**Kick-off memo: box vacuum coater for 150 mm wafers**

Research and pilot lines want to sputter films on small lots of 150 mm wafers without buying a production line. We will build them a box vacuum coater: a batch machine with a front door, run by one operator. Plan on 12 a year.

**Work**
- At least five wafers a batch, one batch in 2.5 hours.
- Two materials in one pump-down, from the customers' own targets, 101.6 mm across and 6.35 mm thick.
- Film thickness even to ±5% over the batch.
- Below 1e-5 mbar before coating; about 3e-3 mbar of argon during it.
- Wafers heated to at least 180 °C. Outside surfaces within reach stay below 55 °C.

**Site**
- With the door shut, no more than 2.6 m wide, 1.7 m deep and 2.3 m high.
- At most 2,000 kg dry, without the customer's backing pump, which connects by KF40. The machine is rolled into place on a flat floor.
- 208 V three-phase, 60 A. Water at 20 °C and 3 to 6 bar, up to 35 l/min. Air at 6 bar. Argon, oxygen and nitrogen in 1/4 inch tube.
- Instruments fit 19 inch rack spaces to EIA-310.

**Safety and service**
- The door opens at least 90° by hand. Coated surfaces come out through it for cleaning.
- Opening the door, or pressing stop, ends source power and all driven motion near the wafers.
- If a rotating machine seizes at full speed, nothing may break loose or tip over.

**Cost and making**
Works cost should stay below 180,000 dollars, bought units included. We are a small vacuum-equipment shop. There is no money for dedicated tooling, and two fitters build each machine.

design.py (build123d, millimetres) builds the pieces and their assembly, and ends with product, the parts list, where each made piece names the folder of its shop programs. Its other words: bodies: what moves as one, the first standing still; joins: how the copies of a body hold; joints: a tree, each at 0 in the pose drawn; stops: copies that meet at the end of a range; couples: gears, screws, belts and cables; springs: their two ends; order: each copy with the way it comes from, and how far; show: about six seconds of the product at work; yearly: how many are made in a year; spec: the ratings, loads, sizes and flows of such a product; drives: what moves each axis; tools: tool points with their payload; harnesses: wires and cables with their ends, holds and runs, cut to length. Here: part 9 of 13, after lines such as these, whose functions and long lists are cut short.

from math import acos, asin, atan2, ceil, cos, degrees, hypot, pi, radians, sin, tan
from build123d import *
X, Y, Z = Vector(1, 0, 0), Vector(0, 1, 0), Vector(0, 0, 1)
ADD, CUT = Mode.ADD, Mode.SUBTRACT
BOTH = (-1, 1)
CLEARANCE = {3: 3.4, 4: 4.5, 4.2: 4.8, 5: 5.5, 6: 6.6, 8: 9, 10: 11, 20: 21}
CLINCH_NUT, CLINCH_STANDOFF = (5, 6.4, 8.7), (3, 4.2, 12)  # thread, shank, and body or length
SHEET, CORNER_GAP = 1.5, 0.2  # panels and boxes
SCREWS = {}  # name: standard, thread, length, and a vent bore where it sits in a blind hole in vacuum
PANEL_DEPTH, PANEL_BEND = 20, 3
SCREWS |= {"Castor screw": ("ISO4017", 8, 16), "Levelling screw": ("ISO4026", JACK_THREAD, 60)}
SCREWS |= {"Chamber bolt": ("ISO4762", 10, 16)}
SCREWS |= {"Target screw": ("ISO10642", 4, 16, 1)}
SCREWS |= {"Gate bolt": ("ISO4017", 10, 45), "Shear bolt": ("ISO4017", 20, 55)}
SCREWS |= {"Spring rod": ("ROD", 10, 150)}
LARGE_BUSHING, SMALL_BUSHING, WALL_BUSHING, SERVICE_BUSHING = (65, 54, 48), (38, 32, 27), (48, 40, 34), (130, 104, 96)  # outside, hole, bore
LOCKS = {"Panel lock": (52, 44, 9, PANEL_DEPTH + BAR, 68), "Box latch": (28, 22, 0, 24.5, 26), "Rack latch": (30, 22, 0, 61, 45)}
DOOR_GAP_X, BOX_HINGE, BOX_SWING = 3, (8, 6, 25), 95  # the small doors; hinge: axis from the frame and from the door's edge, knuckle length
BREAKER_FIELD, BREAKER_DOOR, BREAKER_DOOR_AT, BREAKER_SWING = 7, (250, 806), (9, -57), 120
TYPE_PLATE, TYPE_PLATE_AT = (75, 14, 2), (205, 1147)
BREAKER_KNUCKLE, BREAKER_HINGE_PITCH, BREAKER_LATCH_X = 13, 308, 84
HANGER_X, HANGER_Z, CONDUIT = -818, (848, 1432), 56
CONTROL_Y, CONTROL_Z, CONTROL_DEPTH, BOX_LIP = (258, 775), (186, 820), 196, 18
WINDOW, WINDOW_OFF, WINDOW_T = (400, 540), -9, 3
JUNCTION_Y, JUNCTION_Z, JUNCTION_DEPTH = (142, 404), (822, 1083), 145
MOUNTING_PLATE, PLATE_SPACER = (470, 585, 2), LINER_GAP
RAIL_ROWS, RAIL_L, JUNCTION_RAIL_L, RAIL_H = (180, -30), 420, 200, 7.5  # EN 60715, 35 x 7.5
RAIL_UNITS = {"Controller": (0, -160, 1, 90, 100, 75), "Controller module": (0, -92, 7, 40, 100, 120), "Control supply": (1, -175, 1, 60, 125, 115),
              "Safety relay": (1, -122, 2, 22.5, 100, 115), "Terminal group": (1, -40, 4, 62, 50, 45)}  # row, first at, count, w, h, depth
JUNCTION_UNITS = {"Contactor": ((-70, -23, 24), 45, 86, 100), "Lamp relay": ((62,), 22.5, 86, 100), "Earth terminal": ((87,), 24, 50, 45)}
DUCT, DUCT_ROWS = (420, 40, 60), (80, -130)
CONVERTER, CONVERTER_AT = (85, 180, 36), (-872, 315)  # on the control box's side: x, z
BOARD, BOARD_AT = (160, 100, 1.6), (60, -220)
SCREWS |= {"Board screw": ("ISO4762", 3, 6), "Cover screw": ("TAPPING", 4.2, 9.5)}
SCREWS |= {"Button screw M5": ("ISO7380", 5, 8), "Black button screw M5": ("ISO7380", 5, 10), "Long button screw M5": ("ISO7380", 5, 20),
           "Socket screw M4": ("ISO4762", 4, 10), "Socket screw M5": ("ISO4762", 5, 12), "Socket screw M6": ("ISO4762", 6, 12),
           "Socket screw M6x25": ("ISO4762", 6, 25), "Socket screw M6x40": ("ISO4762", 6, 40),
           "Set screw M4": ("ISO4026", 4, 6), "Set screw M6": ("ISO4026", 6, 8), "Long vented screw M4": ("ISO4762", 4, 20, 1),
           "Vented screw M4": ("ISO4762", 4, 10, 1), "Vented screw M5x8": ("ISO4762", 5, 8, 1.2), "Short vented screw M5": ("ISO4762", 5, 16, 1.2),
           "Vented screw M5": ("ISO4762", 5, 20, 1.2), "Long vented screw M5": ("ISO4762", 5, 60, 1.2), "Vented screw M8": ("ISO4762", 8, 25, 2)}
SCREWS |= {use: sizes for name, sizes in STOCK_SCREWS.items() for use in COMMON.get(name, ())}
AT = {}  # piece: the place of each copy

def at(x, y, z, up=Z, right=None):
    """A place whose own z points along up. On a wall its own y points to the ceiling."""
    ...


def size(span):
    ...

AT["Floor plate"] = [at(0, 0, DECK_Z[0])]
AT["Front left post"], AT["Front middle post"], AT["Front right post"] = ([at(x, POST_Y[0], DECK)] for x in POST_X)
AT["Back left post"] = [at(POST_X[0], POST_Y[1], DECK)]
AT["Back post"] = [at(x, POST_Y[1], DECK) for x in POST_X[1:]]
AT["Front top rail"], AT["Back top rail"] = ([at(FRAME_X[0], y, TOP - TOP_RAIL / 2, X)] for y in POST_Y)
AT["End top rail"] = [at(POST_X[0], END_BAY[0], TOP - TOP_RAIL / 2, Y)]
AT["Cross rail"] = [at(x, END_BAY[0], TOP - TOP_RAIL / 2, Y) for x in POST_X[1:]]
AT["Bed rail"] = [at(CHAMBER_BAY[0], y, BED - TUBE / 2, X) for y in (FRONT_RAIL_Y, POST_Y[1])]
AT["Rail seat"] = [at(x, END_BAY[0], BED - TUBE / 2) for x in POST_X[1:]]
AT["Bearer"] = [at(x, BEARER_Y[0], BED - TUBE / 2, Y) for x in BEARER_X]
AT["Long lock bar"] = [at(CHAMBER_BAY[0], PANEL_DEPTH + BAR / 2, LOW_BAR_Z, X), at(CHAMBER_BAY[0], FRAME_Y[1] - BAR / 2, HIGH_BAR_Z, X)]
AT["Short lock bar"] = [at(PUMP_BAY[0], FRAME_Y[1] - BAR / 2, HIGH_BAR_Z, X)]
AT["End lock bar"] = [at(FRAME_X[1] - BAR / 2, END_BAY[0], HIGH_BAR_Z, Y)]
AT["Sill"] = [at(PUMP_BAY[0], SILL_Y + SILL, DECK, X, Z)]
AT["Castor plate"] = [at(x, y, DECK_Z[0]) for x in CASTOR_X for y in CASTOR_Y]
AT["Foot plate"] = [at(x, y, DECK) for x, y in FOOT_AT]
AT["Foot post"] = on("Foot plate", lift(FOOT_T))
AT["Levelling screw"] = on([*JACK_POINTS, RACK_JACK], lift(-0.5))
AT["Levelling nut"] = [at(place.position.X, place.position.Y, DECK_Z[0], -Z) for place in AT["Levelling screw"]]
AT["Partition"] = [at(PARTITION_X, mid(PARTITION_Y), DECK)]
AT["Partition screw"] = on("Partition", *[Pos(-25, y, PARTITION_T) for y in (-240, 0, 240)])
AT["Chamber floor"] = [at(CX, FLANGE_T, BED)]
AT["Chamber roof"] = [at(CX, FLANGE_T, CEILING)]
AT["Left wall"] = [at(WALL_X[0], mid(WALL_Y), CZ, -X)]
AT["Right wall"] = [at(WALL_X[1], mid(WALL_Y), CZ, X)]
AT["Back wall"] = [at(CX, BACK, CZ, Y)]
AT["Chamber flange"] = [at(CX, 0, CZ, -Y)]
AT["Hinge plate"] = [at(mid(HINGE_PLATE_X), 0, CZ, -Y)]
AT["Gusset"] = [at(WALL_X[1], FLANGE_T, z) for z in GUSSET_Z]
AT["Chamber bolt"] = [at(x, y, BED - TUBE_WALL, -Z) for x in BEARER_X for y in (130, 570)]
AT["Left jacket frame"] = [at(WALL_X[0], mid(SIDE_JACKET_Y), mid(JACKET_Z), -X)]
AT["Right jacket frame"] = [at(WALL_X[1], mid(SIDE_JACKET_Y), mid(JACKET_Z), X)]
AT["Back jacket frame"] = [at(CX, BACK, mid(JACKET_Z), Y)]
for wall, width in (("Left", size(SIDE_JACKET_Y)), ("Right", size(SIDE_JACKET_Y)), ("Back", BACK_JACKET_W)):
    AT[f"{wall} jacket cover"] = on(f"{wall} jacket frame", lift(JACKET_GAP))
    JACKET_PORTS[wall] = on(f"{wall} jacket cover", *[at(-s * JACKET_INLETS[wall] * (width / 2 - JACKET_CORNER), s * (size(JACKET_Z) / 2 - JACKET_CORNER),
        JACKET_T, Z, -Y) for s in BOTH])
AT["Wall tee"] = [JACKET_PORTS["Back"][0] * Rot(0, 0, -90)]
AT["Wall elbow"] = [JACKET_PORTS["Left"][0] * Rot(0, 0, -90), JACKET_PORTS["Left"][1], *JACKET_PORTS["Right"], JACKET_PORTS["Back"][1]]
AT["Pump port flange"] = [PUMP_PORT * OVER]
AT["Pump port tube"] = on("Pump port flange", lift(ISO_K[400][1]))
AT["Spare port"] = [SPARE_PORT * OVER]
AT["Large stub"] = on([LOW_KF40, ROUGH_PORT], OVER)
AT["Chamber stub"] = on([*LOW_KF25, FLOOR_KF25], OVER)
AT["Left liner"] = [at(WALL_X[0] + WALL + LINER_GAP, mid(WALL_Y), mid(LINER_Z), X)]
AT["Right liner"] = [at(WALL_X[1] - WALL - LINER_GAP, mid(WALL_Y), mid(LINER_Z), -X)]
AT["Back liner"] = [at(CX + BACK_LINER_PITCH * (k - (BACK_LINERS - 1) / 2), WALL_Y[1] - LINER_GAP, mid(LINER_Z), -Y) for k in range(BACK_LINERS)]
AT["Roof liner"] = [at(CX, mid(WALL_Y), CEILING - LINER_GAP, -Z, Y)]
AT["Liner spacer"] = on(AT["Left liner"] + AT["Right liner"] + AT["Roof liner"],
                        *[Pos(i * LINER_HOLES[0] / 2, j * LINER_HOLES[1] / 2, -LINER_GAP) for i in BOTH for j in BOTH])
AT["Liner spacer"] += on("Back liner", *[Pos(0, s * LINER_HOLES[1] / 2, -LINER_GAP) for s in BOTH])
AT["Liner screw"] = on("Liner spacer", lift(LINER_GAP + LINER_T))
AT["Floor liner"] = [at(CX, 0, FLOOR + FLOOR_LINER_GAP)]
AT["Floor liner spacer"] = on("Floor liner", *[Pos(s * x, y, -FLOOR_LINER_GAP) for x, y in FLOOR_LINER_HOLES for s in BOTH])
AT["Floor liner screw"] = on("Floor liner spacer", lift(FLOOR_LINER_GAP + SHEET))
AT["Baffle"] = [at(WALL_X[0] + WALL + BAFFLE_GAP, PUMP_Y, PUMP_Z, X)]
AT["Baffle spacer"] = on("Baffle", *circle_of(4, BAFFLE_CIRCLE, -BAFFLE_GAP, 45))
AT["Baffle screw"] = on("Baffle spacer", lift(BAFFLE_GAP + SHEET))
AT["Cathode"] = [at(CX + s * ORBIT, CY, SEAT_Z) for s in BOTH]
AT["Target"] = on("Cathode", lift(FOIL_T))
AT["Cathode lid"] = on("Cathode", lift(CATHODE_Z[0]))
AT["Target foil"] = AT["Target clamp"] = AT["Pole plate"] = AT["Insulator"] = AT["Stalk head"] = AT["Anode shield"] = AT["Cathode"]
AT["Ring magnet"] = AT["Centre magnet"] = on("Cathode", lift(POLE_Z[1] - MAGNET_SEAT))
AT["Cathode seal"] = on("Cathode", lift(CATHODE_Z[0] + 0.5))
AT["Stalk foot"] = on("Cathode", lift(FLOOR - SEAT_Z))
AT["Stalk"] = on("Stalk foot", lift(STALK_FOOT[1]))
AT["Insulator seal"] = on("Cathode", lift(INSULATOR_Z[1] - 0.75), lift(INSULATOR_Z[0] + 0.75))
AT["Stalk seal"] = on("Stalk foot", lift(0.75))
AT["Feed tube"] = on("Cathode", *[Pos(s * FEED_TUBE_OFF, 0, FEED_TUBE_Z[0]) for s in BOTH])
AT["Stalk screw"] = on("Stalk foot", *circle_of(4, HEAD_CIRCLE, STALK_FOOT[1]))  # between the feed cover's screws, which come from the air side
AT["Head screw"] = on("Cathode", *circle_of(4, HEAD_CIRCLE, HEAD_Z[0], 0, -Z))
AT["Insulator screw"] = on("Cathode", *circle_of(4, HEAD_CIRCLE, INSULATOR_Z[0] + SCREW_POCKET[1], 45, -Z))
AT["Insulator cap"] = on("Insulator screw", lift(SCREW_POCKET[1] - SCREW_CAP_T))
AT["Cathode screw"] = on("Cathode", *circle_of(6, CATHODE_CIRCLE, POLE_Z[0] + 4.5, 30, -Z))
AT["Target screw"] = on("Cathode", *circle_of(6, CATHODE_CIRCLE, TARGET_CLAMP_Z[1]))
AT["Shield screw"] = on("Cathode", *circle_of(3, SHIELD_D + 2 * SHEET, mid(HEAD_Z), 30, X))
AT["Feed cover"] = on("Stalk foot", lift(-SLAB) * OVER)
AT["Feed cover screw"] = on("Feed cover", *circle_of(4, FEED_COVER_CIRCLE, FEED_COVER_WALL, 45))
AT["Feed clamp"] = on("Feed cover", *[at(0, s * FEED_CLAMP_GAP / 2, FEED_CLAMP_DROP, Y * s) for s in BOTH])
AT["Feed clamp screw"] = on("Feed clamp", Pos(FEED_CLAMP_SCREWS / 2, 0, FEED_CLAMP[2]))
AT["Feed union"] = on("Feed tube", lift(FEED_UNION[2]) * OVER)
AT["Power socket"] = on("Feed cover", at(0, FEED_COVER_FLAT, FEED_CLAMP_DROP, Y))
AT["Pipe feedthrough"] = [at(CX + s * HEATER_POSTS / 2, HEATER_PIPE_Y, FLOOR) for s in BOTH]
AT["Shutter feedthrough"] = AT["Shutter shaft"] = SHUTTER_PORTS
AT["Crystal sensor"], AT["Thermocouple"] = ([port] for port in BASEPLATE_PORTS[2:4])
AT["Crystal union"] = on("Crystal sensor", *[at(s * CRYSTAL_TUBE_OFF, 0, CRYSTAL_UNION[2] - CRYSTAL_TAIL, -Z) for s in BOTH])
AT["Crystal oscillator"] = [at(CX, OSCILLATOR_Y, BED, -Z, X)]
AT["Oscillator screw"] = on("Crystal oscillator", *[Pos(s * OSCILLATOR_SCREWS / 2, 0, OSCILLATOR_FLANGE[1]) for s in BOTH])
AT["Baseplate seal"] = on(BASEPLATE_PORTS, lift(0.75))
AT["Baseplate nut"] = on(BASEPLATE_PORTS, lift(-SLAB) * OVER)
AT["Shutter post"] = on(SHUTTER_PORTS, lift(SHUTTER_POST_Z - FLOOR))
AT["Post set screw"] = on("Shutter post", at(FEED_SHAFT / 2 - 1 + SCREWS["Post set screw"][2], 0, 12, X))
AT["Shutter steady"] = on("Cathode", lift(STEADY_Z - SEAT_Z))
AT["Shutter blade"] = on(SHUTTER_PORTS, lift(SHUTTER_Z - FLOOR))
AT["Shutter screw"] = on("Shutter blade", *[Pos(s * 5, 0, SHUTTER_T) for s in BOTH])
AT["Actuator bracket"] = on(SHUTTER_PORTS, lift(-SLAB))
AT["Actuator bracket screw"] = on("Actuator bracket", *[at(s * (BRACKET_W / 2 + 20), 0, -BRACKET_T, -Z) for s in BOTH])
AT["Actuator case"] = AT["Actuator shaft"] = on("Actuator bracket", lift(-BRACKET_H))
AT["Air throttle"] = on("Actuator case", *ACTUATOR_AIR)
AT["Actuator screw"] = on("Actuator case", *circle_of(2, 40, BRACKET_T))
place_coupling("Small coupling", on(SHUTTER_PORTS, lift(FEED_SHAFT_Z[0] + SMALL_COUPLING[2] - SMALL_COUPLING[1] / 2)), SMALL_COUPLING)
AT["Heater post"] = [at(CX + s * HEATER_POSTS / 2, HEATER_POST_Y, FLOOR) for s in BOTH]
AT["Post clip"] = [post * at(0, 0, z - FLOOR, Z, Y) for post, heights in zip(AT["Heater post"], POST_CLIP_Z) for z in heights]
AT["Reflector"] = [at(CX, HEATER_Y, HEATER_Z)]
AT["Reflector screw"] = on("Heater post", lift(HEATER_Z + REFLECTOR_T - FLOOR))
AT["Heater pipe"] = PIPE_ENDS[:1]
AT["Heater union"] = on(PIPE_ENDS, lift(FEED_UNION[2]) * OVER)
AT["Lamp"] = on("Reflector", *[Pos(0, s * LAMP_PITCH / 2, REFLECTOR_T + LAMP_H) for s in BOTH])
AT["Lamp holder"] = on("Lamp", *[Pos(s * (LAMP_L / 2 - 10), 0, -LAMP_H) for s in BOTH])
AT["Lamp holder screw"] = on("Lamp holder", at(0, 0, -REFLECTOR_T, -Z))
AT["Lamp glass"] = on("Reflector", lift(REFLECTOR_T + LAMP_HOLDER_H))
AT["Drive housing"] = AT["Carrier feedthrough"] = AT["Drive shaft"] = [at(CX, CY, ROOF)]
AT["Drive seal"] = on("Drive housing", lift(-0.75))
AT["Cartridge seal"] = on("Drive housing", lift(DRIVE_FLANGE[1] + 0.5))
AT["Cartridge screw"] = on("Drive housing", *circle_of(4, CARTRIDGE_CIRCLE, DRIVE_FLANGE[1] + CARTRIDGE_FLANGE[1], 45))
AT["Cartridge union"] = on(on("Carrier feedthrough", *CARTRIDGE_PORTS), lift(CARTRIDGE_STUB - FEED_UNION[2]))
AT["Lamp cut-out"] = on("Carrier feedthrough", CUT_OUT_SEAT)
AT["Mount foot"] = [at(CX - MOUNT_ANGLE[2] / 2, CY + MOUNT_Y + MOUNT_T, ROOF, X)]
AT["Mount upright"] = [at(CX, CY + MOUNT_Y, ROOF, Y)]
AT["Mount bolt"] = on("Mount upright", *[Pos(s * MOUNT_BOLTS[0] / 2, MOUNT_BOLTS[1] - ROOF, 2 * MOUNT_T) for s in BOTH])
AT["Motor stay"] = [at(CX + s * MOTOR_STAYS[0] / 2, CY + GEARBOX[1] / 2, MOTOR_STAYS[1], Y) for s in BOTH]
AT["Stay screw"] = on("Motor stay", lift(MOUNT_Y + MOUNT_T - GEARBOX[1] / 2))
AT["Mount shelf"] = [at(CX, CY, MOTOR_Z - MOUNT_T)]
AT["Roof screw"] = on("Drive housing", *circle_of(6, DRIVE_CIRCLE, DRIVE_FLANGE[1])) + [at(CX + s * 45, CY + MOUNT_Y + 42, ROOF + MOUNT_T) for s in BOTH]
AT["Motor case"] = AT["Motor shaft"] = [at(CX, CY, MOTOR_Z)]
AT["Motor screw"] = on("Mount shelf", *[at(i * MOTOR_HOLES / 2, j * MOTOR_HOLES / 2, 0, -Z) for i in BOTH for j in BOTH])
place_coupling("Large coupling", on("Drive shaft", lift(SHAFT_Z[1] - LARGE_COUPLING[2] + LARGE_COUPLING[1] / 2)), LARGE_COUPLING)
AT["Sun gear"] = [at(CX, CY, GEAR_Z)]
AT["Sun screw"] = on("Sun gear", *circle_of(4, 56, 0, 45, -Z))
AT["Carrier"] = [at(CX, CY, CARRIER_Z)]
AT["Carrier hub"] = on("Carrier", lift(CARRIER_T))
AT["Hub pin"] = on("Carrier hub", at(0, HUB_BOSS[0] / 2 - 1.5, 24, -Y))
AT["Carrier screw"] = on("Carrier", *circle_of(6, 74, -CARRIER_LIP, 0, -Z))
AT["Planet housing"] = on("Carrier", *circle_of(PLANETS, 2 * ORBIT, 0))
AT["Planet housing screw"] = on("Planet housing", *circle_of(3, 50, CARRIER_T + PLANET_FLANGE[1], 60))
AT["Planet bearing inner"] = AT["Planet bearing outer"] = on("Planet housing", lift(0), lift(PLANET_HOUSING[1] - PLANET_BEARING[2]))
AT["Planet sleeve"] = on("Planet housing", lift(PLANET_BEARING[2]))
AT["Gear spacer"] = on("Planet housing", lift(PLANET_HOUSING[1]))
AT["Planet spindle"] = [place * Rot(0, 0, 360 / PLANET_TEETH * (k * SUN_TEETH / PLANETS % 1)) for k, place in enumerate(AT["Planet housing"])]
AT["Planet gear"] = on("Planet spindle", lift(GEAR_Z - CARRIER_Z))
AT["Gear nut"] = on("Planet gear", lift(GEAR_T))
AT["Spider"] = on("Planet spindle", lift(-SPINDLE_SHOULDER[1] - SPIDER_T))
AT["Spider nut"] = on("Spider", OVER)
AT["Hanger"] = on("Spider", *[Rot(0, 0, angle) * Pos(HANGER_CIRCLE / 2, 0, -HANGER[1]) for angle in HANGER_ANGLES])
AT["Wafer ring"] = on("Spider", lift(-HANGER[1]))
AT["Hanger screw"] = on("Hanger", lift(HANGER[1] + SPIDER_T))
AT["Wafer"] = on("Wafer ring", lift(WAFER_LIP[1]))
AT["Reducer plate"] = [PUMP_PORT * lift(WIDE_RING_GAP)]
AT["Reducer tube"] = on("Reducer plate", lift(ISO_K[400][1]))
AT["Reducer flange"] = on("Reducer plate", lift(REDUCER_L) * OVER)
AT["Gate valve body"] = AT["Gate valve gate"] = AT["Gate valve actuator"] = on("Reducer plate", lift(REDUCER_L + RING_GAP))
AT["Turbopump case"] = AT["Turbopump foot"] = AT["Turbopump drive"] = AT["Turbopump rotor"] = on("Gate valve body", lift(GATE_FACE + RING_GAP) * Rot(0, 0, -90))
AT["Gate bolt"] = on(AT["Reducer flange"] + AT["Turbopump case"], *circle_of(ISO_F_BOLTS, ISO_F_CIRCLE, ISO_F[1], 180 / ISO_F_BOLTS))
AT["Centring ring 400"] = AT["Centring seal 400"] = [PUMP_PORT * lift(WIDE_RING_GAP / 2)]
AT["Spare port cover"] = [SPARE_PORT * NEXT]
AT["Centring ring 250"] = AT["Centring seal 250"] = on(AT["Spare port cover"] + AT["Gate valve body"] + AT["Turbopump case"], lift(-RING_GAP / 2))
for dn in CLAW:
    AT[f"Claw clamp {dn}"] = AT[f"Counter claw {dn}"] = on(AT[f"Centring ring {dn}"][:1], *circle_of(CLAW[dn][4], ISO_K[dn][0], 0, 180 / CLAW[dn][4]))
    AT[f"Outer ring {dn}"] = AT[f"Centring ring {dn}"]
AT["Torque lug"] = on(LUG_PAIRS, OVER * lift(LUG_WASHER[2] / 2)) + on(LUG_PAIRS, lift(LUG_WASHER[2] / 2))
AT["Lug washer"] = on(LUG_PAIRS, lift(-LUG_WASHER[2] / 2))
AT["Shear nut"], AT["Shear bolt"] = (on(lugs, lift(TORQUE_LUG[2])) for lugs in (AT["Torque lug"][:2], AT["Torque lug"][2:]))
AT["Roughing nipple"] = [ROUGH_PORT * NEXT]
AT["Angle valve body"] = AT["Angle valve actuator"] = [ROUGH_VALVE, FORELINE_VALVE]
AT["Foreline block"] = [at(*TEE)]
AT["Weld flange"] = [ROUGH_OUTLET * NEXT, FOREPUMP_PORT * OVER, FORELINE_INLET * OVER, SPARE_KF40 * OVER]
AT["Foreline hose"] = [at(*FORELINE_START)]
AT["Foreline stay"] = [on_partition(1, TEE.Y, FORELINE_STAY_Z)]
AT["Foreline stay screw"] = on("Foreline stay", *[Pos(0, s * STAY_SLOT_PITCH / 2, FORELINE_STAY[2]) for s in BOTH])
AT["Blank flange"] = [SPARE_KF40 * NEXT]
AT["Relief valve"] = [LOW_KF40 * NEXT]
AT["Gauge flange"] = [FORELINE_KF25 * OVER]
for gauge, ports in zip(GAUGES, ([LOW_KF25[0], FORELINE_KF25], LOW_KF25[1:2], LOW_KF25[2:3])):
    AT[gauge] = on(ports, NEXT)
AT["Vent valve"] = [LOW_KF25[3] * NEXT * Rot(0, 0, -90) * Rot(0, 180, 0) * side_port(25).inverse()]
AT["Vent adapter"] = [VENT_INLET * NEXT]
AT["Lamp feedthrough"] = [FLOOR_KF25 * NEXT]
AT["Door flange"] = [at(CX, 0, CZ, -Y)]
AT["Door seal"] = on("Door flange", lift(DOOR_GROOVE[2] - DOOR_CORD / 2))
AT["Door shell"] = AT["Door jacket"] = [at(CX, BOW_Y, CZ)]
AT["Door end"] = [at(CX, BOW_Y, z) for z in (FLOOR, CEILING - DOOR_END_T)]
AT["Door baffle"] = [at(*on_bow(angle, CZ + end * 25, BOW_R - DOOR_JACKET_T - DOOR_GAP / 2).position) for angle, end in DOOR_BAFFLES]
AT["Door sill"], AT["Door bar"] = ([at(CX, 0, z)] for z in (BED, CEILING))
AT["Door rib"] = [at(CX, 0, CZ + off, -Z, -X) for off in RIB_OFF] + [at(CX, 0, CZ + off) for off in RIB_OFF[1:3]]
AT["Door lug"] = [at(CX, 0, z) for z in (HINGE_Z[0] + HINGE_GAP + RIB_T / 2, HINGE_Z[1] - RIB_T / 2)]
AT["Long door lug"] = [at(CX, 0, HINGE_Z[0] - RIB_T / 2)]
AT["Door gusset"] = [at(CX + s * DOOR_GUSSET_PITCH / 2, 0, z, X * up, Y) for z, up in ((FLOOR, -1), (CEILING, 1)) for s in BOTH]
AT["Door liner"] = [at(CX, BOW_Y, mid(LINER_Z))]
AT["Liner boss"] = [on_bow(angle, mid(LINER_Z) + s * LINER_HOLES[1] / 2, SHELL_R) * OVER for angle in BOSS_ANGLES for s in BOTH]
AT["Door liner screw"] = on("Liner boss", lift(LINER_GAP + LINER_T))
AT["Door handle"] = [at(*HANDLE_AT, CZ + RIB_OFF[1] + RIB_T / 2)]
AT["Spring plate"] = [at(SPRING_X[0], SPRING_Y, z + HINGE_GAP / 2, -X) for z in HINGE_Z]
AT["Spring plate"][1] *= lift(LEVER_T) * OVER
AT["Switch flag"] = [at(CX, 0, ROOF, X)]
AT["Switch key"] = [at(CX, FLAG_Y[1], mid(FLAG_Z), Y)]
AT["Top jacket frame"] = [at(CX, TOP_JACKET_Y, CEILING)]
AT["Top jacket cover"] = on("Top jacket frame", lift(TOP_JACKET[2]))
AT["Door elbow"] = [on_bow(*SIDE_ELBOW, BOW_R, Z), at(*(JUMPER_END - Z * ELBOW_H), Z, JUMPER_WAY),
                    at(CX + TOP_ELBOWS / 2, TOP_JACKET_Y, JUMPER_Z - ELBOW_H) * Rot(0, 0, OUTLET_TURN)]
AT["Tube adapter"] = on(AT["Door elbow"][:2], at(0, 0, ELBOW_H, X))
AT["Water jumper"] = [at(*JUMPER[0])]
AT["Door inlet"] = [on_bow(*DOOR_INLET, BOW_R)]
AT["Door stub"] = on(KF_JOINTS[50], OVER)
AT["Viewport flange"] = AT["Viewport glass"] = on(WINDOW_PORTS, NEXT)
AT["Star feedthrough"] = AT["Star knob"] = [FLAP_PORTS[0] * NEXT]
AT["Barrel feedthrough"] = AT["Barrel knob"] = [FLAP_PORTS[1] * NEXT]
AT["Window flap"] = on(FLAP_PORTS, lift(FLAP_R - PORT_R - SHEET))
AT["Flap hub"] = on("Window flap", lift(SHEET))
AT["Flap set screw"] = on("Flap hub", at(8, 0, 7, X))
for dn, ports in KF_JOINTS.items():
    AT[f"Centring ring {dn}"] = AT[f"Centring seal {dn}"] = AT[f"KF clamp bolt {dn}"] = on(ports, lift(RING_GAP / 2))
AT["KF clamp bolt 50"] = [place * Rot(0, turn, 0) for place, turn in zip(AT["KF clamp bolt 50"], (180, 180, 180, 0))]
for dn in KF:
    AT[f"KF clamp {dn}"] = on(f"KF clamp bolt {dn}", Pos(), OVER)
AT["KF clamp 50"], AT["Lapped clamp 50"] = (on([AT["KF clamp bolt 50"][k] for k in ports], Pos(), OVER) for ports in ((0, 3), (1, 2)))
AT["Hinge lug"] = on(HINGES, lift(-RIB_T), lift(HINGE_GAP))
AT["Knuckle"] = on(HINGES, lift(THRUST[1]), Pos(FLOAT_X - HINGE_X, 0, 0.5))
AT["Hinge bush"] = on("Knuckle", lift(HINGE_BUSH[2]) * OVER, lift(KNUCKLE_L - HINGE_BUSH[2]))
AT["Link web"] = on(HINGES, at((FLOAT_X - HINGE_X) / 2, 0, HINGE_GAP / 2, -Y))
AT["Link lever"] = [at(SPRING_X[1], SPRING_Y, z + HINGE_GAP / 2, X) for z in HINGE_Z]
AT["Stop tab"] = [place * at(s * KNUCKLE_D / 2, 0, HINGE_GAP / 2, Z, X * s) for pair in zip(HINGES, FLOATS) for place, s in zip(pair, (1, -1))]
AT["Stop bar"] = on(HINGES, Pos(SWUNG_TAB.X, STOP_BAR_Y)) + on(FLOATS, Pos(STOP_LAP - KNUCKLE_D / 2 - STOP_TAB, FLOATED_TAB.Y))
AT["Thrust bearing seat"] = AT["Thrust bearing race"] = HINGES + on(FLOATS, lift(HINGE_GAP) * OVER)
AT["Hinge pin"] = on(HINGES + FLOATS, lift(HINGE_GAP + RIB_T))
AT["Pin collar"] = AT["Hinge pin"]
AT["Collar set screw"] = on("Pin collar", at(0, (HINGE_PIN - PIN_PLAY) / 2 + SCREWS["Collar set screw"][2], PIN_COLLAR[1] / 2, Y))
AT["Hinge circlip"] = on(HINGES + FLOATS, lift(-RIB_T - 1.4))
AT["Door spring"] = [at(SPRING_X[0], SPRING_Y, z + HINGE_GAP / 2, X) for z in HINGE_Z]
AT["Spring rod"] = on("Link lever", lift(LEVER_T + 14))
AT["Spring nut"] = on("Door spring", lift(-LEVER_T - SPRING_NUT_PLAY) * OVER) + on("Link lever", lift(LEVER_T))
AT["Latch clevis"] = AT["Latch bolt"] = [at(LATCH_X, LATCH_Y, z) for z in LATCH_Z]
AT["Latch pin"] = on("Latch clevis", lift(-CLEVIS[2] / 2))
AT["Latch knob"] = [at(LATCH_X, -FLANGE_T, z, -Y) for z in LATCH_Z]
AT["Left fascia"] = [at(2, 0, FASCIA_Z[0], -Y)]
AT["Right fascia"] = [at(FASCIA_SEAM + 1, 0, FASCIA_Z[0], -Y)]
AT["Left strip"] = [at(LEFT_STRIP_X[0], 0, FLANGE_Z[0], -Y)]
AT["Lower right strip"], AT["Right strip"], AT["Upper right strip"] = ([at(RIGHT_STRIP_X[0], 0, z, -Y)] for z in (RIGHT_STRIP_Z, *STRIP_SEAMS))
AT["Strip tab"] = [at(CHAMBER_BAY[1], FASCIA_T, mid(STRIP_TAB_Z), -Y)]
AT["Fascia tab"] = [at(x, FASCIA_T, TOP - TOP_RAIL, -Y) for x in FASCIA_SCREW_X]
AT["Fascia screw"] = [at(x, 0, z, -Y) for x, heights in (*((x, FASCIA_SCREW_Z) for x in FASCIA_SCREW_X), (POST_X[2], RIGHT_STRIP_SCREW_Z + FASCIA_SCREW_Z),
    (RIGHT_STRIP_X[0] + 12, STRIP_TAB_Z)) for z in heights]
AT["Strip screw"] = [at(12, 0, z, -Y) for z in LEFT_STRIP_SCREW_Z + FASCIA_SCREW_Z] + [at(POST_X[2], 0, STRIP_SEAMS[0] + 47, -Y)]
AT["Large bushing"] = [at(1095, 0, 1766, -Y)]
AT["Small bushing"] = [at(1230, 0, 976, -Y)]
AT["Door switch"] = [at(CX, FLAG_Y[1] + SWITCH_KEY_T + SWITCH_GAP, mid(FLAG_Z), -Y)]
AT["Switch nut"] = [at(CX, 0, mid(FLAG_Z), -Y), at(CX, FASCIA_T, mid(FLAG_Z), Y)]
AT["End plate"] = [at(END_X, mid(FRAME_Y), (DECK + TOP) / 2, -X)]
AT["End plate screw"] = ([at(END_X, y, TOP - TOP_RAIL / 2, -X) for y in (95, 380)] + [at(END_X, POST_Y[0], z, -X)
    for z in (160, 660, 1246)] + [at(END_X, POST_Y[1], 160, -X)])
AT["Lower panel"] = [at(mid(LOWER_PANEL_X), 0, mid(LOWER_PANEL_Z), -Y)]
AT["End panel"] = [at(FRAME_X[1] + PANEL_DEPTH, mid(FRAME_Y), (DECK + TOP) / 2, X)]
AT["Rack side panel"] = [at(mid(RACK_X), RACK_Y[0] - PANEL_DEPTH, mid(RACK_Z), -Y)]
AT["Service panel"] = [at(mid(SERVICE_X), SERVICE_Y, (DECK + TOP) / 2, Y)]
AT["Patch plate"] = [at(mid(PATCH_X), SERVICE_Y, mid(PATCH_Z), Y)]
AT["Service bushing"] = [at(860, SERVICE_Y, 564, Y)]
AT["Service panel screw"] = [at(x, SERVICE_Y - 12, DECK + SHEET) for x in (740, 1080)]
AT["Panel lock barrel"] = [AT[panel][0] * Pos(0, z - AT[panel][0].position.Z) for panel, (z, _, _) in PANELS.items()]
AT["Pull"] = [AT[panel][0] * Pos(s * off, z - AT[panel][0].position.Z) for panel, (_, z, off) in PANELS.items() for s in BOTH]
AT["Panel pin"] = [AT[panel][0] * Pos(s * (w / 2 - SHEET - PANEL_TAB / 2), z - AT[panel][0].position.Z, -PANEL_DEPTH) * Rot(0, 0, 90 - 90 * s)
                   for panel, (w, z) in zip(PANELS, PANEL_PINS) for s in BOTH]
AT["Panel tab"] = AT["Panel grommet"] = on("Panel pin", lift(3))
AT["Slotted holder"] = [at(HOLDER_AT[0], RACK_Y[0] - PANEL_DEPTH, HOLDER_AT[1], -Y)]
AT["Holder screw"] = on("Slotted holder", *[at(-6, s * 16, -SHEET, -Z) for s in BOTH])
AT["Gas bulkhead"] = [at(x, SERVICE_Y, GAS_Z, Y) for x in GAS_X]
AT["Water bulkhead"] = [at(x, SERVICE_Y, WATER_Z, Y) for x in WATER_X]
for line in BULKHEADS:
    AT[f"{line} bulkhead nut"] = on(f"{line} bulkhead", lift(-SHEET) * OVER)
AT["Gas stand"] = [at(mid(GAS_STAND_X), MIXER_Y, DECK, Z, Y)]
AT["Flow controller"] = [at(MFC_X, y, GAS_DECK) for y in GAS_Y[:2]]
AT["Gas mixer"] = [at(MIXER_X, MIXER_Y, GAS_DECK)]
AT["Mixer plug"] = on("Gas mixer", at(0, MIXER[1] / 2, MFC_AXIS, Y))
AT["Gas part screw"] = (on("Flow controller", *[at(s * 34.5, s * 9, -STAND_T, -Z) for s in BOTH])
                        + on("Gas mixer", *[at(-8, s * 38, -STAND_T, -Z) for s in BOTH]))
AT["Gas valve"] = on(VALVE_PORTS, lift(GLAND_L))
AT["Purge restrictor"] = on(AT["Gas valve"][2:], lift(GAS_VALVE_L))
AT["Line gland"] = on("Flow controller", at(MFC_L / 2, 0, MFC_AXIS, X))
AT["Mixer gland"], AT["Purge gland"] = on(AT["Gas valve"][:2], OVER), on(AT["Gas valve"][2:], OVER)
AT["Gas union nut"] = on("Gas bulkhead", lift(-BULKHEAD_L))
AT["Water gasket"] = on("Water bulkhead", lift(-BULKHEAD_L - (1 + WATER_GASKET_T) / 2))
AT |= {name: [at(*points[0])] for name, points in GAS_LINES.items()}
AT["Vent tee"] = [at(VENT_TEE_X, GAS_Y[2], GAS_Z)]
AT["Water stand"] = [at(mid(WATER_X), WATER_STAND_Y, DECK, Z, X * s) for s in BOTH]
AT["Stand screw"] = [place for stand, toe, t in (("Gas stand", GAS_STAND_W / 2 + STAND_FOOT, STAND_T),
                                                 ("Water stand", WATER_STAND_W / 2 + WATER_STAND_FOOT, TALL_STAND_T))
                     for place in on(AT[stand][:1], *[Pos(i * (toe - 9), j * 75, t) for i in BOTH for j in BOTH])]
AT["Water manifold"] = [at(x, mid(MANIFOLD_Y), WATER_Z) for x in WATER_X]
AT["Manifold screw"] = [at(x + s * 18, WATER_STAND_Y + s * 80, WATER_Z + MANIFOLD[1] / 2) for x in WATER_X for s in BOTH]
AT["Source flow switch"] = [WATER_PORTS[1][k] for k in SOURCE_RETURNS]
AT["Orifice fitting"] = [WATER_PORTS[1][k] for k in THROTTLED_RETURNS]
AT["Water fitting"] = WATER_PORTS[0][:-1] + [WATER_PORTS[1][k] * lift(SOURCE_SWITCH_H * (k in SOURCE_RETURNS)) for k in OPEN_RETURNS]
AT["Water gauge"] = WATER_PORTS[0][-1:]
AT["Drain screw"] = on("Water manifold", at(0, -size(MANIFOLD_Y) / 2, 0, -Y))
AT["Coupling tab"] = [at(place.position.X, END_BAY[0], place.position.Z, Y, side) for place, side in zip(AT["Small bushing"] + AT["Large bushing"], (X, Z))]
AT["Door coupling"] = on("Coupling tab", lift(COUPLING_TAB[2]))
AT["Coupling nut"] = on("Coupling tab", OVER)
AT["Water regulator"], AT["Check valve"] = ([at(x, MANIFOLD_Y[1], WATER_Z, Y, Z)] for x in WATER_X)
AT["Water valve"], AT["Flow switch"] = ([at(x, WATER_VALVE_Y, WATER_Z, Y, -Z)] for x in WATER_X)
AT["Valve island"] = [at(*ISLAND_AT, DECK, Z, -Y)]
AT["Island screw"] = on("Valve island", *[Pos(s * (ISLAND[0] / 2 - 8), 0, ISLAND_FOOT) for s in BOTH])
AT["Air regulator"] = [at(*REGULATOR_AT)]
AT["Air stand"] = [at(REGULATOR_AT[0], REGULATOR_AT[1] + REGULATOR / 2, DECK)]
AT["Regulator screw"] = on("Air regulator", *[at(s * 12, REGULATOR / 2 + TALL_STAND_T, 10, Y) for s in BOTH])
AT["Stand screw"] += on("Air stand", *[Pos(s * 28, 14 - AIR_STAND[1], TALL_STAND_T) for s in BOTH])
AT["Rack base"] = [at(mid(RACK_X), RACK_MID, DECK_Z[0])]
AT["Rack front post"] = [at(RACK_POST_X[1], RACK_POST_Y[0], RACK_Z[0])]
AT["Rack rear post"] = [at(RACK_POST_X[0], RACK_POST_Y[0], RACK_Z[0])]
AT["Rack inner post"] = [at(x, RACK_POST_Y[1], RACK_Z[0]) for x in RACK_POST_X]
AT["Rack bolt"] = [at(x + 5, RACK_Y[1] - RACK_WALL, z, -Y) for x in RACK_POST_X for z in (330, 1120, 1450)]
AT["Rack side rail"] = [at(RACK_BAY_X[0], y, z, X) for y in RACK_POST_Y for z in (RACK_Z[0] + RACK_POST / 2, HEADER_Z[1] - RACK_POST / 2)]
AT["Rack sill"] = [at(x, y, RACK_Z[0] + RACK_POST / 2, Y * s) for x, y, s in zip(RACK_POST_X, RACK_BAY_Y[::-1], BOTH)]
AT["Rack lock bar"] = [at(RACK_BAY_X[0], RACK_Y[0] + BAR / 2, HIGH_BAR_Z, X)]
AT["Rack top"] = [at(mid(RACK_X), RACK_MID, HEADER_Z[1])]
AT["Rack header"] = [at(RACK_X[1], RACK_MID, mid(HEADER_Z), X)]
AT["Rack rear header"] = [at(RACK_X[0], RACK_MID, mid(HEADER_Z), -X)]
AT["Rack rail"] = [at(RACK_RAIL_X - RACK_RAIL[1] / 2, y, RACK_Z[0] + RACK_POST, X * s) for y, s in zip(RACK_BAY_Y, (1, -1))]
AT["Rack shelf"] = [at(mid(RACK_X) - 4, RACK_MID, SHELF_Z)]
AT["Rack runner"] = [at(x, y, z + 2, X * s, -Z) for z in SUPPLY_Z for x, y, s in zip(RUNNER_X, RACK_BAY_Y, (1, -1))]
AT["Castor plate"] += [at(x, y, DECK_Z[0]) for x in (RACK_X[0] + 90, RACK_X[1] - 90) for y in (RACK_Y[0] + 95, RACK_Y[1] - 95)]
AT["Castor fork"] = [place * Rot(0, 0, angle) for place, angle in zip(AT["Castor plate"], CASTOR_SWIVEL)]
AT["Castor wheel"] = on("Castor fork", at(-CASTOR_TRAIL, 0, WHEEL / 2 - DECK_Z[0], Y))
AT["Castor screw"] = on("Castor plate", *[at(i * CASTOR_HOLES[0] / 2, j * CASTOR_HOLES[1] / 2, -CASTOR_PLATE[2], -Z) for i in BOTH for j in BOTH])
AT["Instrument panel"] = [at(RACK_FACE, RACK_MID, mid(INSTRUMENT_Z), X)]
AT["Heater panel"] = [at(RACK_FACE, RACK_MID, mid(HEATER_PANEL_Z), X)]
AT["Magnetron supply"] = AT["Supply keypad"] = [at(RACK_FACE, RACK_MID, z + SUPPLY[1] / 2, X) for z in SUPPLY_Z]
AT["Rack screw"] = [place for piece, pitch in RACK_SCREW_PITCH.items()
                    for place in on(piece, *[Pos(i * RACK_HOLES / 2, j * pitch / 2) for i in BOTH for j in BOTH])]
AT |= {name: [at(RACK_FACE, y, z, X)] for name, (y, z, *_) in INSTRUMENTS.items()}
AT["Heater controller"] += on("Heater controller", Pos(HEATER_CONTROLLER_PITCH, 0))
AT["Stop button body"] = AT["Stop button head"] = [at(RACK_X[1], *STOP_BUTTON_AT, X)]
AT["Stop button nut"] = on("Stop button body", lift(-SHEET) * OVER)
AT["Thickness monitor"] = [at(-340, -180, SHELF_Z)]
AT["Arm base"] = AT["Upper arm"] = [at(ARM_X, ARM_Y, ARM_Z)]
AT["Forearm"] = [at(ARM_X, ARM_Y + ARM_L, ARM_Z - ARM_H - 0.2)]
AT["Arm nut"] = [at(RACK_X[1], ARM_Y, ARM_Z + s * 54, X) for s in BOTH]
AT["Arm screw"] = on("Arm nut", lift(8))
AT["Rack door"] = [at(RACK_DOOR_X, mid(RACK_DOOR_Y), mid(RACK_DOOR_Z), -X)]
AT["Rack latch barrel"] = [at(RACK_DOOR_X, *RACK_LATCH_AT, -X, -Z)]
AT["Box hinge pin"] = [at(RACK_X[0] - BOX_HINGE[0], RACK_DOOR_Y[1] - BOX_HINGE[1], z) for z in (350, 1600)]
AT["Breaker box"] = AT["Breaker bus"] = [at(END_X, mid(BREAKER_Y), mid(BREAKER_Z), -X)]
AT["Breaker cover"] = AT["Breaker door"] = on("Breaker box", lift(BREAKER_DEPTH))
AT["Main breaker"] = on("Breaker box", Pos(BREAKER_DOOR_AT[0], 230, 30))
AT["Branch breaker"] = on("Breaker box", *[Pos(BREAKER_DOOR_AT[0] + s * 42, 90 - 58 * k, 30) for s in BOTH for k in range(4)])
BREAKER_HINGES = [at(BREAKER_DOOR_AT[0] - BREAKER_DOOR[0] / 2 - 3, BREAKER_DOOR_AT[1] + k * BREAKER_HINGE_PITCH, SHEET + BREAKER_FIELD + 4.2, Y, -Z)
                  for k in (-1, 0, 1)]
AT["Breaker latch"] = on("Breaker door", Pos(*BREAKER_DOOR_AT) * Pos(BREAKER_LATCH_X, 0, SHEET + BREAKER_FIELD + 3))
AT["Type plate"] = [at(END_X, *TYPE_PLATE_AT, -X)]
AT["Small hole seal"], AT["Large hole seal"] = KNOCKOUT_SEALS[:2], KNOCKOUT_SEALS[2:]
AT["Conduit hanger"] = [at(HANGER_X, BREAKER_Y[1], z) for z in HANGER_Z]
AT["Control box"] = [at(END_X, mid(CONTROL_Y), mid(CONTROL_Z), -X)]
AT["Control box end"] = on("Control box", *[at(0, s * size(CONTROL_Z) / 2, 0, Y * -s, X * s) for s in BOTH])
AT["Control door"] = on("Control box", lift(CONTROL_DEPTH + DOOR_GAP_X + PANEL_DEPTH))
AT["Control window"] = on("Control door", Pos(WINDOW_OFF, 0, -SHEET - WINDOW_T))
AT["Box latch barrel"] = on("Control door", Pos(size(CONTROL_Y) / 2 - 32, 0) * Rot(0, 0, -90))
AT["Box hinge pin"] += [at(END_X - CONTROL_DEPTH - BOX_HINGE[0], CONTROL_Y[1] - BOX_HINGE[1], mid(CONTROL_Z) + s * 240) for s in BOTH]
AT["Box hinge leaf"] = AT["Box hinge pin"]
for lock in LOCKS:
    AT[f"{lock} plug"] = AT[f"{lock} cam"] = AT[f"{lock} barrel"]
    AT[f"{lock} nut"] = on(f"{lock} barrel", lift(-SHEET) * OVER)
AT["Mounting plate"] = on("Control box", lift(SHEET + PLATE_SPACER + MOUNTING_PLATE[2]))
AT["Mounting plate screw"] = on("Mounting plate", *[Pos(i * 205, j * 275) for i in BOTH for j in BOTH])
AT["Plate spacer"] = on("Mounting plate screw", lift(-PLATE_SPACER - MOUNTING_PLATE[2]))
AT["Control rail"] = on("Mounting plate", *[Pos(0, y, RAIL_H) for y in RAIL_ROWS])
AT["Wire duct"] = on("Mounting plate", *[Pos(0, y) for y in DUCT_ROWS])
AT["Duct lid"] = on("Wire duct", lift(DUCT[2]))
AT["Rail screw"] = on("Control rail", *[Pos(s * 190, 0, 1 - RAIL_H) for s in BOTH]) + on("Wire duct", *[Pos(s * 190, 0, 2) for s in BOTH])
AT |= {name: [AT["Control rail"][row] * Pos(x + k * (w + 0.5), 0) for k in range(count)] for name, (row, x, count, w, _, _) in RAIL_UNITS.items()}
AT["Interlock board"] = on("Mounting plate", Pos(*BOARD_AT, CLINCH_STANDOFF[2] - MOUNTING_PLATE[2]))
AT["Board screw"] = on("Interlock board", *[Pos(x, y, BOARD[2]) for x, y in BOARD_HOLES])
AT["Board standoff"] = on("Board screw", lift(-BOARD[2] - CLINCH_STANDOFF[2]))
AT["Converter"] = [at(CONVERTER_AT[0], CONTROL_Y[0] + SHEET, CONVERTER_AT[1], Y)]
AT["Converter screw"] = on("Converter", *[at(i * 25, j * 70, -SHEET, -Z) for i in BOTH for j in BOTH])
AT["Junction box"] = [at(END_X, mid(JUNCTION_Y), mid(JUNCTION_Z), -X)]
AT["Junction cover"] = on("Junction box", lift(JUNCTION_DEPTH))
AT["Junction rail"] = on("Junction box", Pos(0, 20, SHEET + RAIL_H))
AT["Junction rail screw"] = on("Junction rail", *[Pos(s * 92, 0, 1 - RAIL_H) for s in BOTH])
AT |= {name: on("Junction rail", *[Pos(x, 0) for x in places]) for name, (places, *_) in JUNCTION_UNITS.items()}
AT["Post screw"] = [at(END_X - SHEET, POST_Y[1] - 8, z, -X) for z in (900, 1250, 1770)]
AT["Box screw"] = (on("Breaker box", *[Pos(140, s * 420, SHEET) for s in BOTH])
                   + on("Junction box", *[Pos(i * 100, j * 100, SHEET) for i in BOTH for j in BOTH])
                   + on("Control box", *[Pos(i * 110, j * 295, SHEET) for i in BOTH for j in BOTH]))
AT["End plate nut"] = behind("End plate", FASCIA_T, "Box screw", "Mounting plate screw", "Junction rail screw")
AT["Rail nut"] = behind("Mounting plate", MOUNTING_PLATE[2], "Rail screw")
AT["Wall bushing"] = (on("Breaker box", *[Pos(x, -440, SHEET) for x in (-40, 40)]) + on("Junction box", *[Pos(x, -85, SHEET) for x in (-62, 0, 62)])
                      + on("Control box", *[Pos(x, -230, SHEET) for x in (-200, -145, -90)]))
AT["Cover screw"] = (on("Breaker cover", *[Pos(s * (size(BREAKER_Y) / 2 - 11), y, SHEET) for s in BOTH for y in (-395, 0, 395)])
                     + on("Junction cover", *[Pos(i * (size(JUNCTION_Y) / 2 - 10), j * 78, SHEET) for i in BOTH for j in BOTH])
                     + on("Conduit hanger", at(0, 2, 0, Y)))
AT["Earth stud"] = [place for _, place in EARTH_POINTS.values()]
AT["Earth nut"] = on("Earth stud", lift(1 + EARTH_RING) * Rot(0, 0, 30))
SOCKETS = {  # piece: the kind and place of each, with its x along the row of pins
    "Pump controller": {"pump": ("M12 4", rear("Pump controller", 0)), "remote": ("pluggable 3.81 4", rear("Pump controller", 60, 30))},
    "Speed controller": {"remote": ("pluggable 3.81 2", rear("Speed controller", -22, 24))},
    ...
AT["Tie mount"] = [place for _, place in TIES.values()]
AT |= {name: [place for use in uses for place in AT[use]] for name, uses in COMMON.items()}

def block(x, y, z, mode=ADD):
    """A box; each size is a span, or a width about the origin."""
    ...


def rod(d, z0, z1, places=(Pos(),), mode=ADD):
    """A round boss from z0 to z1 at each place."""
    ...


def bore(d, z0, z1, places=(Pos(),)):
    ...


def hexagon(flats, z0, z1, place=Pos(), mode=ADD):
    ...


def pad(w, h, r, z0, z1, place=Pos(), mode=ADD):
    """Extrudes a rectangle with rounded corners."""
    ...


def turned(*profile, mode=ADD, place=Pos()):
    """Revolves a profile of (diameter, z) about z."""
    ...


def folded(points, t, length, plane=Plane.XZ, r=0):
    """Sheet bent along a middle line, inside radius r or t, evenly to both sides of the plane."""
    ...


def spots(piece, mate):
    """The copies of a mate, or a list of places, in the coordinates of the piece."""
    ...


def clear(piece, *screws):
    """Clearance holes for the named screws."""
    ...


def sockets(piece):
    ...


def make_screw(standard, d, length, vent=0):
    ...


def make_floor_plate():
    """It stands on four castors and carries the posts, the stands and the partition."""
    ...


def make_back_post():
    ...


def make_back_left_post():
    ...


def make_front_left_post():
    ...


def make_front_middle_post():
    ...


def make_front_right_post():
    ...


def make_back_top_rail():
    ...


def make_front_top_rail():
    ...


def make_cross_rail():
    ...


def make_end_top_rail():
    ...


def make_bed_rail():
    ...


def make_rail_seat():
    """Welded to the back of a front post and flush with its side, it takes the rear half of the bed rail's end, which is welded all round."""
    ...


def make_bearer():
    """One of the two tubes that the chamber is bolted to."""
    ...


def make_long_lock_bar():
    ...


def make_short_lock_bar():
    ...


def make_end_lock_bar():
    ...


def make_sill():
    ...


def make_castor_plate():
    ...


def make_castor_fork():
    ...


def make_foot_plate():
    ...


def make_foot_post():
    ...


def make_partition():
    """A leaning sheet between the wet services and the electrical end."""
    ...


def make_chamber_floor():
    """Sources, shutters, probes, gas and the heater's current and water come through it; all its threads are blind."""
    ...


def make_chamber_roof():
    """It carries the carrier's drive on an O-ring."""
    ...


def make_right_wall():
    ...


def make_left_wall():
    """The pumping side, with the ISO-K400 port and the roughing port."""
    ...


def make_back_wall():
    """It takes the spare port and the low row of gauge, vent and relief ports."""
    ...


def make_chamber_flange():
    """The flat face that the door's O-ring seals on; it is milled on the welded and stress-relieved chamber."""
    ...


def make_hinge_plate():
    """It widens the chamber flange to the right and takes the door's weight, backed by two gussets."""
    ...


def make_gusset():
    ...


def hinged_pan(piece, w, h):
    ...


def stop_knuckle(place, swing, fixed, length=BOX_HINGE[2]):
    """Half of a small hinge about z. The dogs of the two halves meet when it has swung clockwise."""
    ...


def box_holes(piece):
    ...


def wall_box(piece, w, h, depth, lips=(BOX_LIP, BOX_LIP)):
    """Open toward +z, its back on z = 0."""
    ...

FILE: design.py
def make_breaker_door():
    low, centre = SHEET + BREAKER_FIELD, Pos(*BREAKER_DOOR_AT)
    with BuildPart() as door:
        pad(*BREAKER_DOOR, 14, low, low + SHEET, centre)
        pad(BREAKER_DOOR[0] - 56, BREAKER_DOOR[1] - 12, 3, low, low + 3, centre)
        turned((17, 2.3), (19, 2.3), (19, 3), (17, 3), mode=CUT, place=centre * Pos(BREAKER_LATCH_X, -42, low))  # knockout for a key lock
        bore(12, -BREAKER_KNUCKLE - 1, 2, BREAKER_HINGES)
        for place in BREAKER_HINGES:
            add(stop_knuckle(place, BREAKER_SWING, False, BREAKER_KNUCKLE))
            pad(4, 4, 0.5, 3, BREAKER_KNUCKLE, place * Pos(2, -4.2))
    return door.part


def make_breaker_latch():
    with BuildPart() as latch:
        pad(72, 42, 3, 0, 5)
        pad(64, 34, 2, 4, 5, mode=CUT)
        pad(22, 28, 2, 1, 5, Pos(18, 0), CUT)
        pad(24, 26, 2, 4, 6.5, Pos(-14, 0))
        pad(3, 34, 1, 4, 8, Pos(2, 0))  # thumb rib
    return latch.part


def make_type_plate():
    with BuildPart() as tag:
        pad(*TYPE_PLATE[:2], 1, 0, TYPE_PLATE[2])
    return tag.part


def make_conduit_hanger():
    r = CONDUIT / 2
    with BuildPart() as hanger:
        with BuildSketch():
            for grow, mode in ((2, ADD), (0, CUT)):
                with Locations((0, r + 20)):
                    Circle(r + grow, mode=mode)
                with Locations((0, 16)):
                    Rectangle(20 + 2 * grow, 28 + 2 * grow, mode=mode)
                with Locations((0, 2 * r + 32)):
                    Rectangle(14 + 2 * grow, 40, mode=mode)
        extrude(amount=16, both=True)
        with BuildSketch(Plane.YZ):
            SlotOverall(4 * r + 104, 32)  # rounds the ears
        extrude(amount=2 * r, both=True, mode=Mode.INTERSECT)
        bolt = at(0, 2 * r + 38, 0, X)
        rod(6, -14, 20, [bolt])
        hexagon(11, 9, 14, bolt)
        bore(CLEARANCE[4.2], -3, 1, [at(0, 2, 0, Y)])
    return hanger.part


def make_control_box():
    """Back and sides are one wrapper; top and bottom are welded on."""
    side, front = (size(CONTROL_Y) - SHEET) / 2, CONTROL_DEPTH - SHEET / 2
    half = [(side, SHEET / 2), (side, front), (size(CONTROL_Y) / 2 - BOX_LIP, front)]
    with BuildPart() as wrapper:
        folded([(-x, z) for x, z in half[::-1]] + half, SHEET, size(CONTROL_Z) - 2 * SHEET)
        box_holes("Control box")
        clear("Control box", "Converter screw")
    return wrapper.part


def make_control_box_end():
    lip, front = size(CONTROL_Y) - 2 * (BOX_LIP + CORNER_GAP), CONTROL_DEPTH - SHEET / 2
    with BuildPart() as cap:
        pad(size(CONTROL_Y), CONTROL_DEPTH, 2 * SHEET, 0, SHEET, Pos(0, CONTROL_DEPTH / 2))
        block(lip + 2 * SHEET, (CONTROL_DEPTH - 4 * SHEET, CONTROL_DEPTH), (0, SHEET), CUT)
        folded([(CONTROL_DEPTH - 4 * SHEET, SHEET / 2), (front, SHEET / 2), (front, BOX_LIP)], SHEET, lip, Plane.YZ)
    return cap.part


def make_control_door():
    with BuildPart() as door:
        hinged_pan("Control door", size(CONTROL_Y), size(CONTROL_Z))
        block(20, (size(CONTROL_Z) / 2 - SHEET, size(CONTROL_Z) / 2), (0.5 - DOOR_GAP_X - PANEL_DEPTH, -PANEL_DEPTH))  # tongue on the top edge
        pad(*WINDOW, 3, -SHEET, 0, Pos(WINDOW_OFF, 0), CUT)
        bore(LOCKS["Box latch"][1] + 0.4, -SHEET, 0, spots("Control door", "Box latch barrel"))
    return door.part


def make_control_window():
    with BuildPart() as pane:
        pad(WINDOW[0] + 28, WINDOW[1] + 28, 6, 0, WINDOW_T)
    return pane.part


def make_mounting_plate():
    w, h, t = MOUNTING_PLATE
    with BuildPart() as sheet:
        pad(w, h, 5, -t, 0)
        clear("Mounting plate", "Mounting plate screw")
        bore(CLINCH_NUT[1], -t, 0, spots("Mounting plate", "Rail nut"))
        bore(CLINCH_STANDOFF[1], 0, t, spots("Mounting plate", "Board standoff"))
        bore(WALL_BUSHING[0] + 2, 0, 20, spots("Mounting plate", "Wall bushing"))
    return sheet.part


def make_din_rail(length, holes):
    """Its front face is on z = 0."""
    with BuildPart() as rail:
        block(length, 35, (-1, 0))
        block(length, 27, (-RAIL_H, 0))
        block(length, 25, (1 - RAIL_H, 0), CUT)
        bore(CLEARANCE[5], -RAIL_H, 0, [Pos(s * holes, 0) for s in BOTH])
    return rail.part


def rail_body(name, front=0.7):
    """The stepped case of a unit that snaps onto a rail. Gives its width and height, and the depths of its shoulder and face."""
    w, h, depth = (RAIL_UNITS | JUNCTION_UNITS)[name][-3:]
    shoulder, face = round(0.75 * depth) - 5, depth - 5
    block(w, h, (-5, shoulder))
    block(w - 4, round(front * h), (shoulder, face))
    block(w, 35.4, (-1.3, 0), CUT)
    block(w, 33.8, (-5, 0), CUT)
    return w, h, shoulder, face


def make_rail_unit(name):
    with BuildPart() as unit:
        w, h, shoulder, _ = rail_body(name)
        if name in SOCKETS:
            sockets(name)
        else:
            with Locations(*[(0, s * (h / 2 - 4), shoulder) for s in BOTH]):
                with GridLocations(10, 1, int(w // 11), 1):
                    Cylinder(2, 4, mode=CUT)  # terminal screws
    return unit.part


def make_controller_module():
    with BuildPart() as module:
        w, h, _, face = rail_body("Controller module", front=1)
        block(w, (h / 2 - 21, h / 2 - 20), (face - 3, face), CUT)  # the terminal door's upper edge
        block(14, (-h / 2, 4 - h / 2), (face - 2, face), CUT)
        with Locations((0, h / 2 - 10, face)):
            with GridLocations(7, 7, 4, 2):
                Box(3, 3, 1, mode=CUT)  # status lights
        sockets("Controller module")
    return module.part


def make_terminal_group():
    with BuildPart() as terminals:
        w, h, shoulder, face = rail_body("Terminal group", front=0.4)
        with Locations((0, 0, face)):
            with GridLocations(w / 10, 1, 9, 1):
                Box(0.6, h, face, mode=CUT)
        with Locations((0, 0, shoulder)):
            with GridLocations(w / 10, h - 14, 10, 2):
                Cylinder(2, 8, mode=CUT)  # terminal screws
    return terminals.part


def make_wire_duct():
    length, w, h = DUCT
    with BuildPart() as duct:
        block(length, w, (0, h))
        block(length, w - 4, (2, h), CUT)
        with Locations((0, 0, h)):
            with GridLocations(20, 1, length // 20 - 1, 1):
                Box(7, w, 2 * (h - 12), mode=CUT)
        clear("Wire duct", "Rail screw")
    return duct.part


def make_duct_lid():
    length, w, _ = DUCT
    with BuildPart() as lid:
        block(length, w + 2 * SHEET, (-3, SHEET))
        block(length, w, (-3, 0), CUT)
    return lid.part


def make_converter():
    w, length, h = CONVERTER
    with BuildPart() as converter:
        folded([(-w / 2, 1.5), (w / 2 - 1.5, 1.5), (w / 2 - 1.5, h)], 3, length)
        rod(8, -9.5, -SHEET, spots("Converter", "Converter screw"))  # threaded bushes
        rod(6, 0, 8, [Pos(i * 30 - 3, j * 80) for i in BOTH for j in BOTH])
        block((-w / 2, w / 2 - 6), length - 6, (8, 9.6))  # board
        block(40, (length / 2 - 16, length / 2 - 4), (9, 23))  # terminals
        pad(36, 32, 3, 9, h - 2, Pos(-10, 35))  # transformer
        rod(16, 9, h, [Pos(x, y) for x, y in ((-20, -10), (2, -10), (-20, -55))])
        block((20, 32), (-60, 30), (9, h - 4))  # heat sink
        bore(4, -12, 0, spots("Converter", "Converter screw"))
    return converter.part


def make_interlock_board():
    """Three relays in a chain, for door, water and vacuum, feed the contactors' coils."""
    with BuildPart() as board:
        block(BOARD[0], BOARD[1], (0, BOARD[2]))
        bore(3.2, -5, 0, spots("Interlock board", "Board screw"))
    return board.part


def make_junction_box():
    return wall_box("Junction box", size(JUNCTION_Y), size(JUNCTION_Z), JUNCTION_DEPTH, (BOX_LIP, 0))


def make_junction_cover():
    with BuildPart() as cover:
        pad(size(JUNCTION_Y), size(JUNCTION_Z), 3, 0, SHEET)
        clear("Junction cover", "Cover screw")
    return cover.part

# ======== Assembly ========


def placed(name, piece):
    return [place * piece for place in AT[name]]


if __name__ == "__main__":
    assembly = Compound(children=[
        *placed("Floor plate", make_floor_plate()),  # Floor plate
        *placed("Front left post", make_front_left_post()),  # Front left post
        *placed("Front middle post", make_front_middle_post()),  # Front middle post
        *placed("Front right post", make_front_right_post()),  # Front right post
        *placed("Back left post", make_back_left_post()),  # Back left post
        *placed("Back post", make_back_post()),  # Back post
        *placed("Front top rail", make_front_top_rail()),  # Front top rail
        *placed("Back top rail", make_back_top_rail()),  # Back top rail
        *placed("End top rail", make_end_top_rail()),  # End top rail
        *placed("Cross rail", make_cross_rail()),  # Cross rail
        *placed("Bed rail", make_bed_rail()),  # Bed rail
        *placed("Rail seat", make_rail_seat()),  # Rail seat
        *placed("Bearer", make_bearer()),  # Bearer
        *placed("Long lock bar", make_long_lock_bar()),  # Long lock bar
        *placed("Short lock bar", make_short_lock_bar()),  # Short lock bar
        *placed("End lock bar", make_end_lock_bar()),  # End lock bar
        *placed("Sill", make_sill()),  # Sill
        *placed("Castor plate", make_castor_plate()),  # Castor plate
        *placed("Castor fork", make_castor_fork()),  # Castor fork
        *placed("Foot plate", make_foot_plate()),  # Foot plate
        *placed("Foot post", make_foot_post()),  # Foot post
        *placed("Partition", make_partition()),  # Partition
        *placed("Button screw M5", make_screw(*SCREWS["Button screw M5"])),  # Button screw M5
        *placed("Chamber floor", make_chamber_floor()),  # Chamber floor
        *placed("Chamber roof", make_chamber_roof()),  # Chamber roof
        *placed("Left wall", make_left_wall()),  # Left wall
        *placed("Right wall", make_right_wall()),  # Right wall
        *placed("Back wall", make_back_wall()),  # Back wall
        *placed("Chamber flange", make_chamber_flange()),  # Chamber flange
        *placed("Hinge plate", make_hinge_plate()),  # Hinge plate
        *placed("Gusset", make_gusset()),  # Gusset
        *placed("Chamber bolt", make_screw(*SCREWS["Chamber bolt"])),  # Chamber bolt
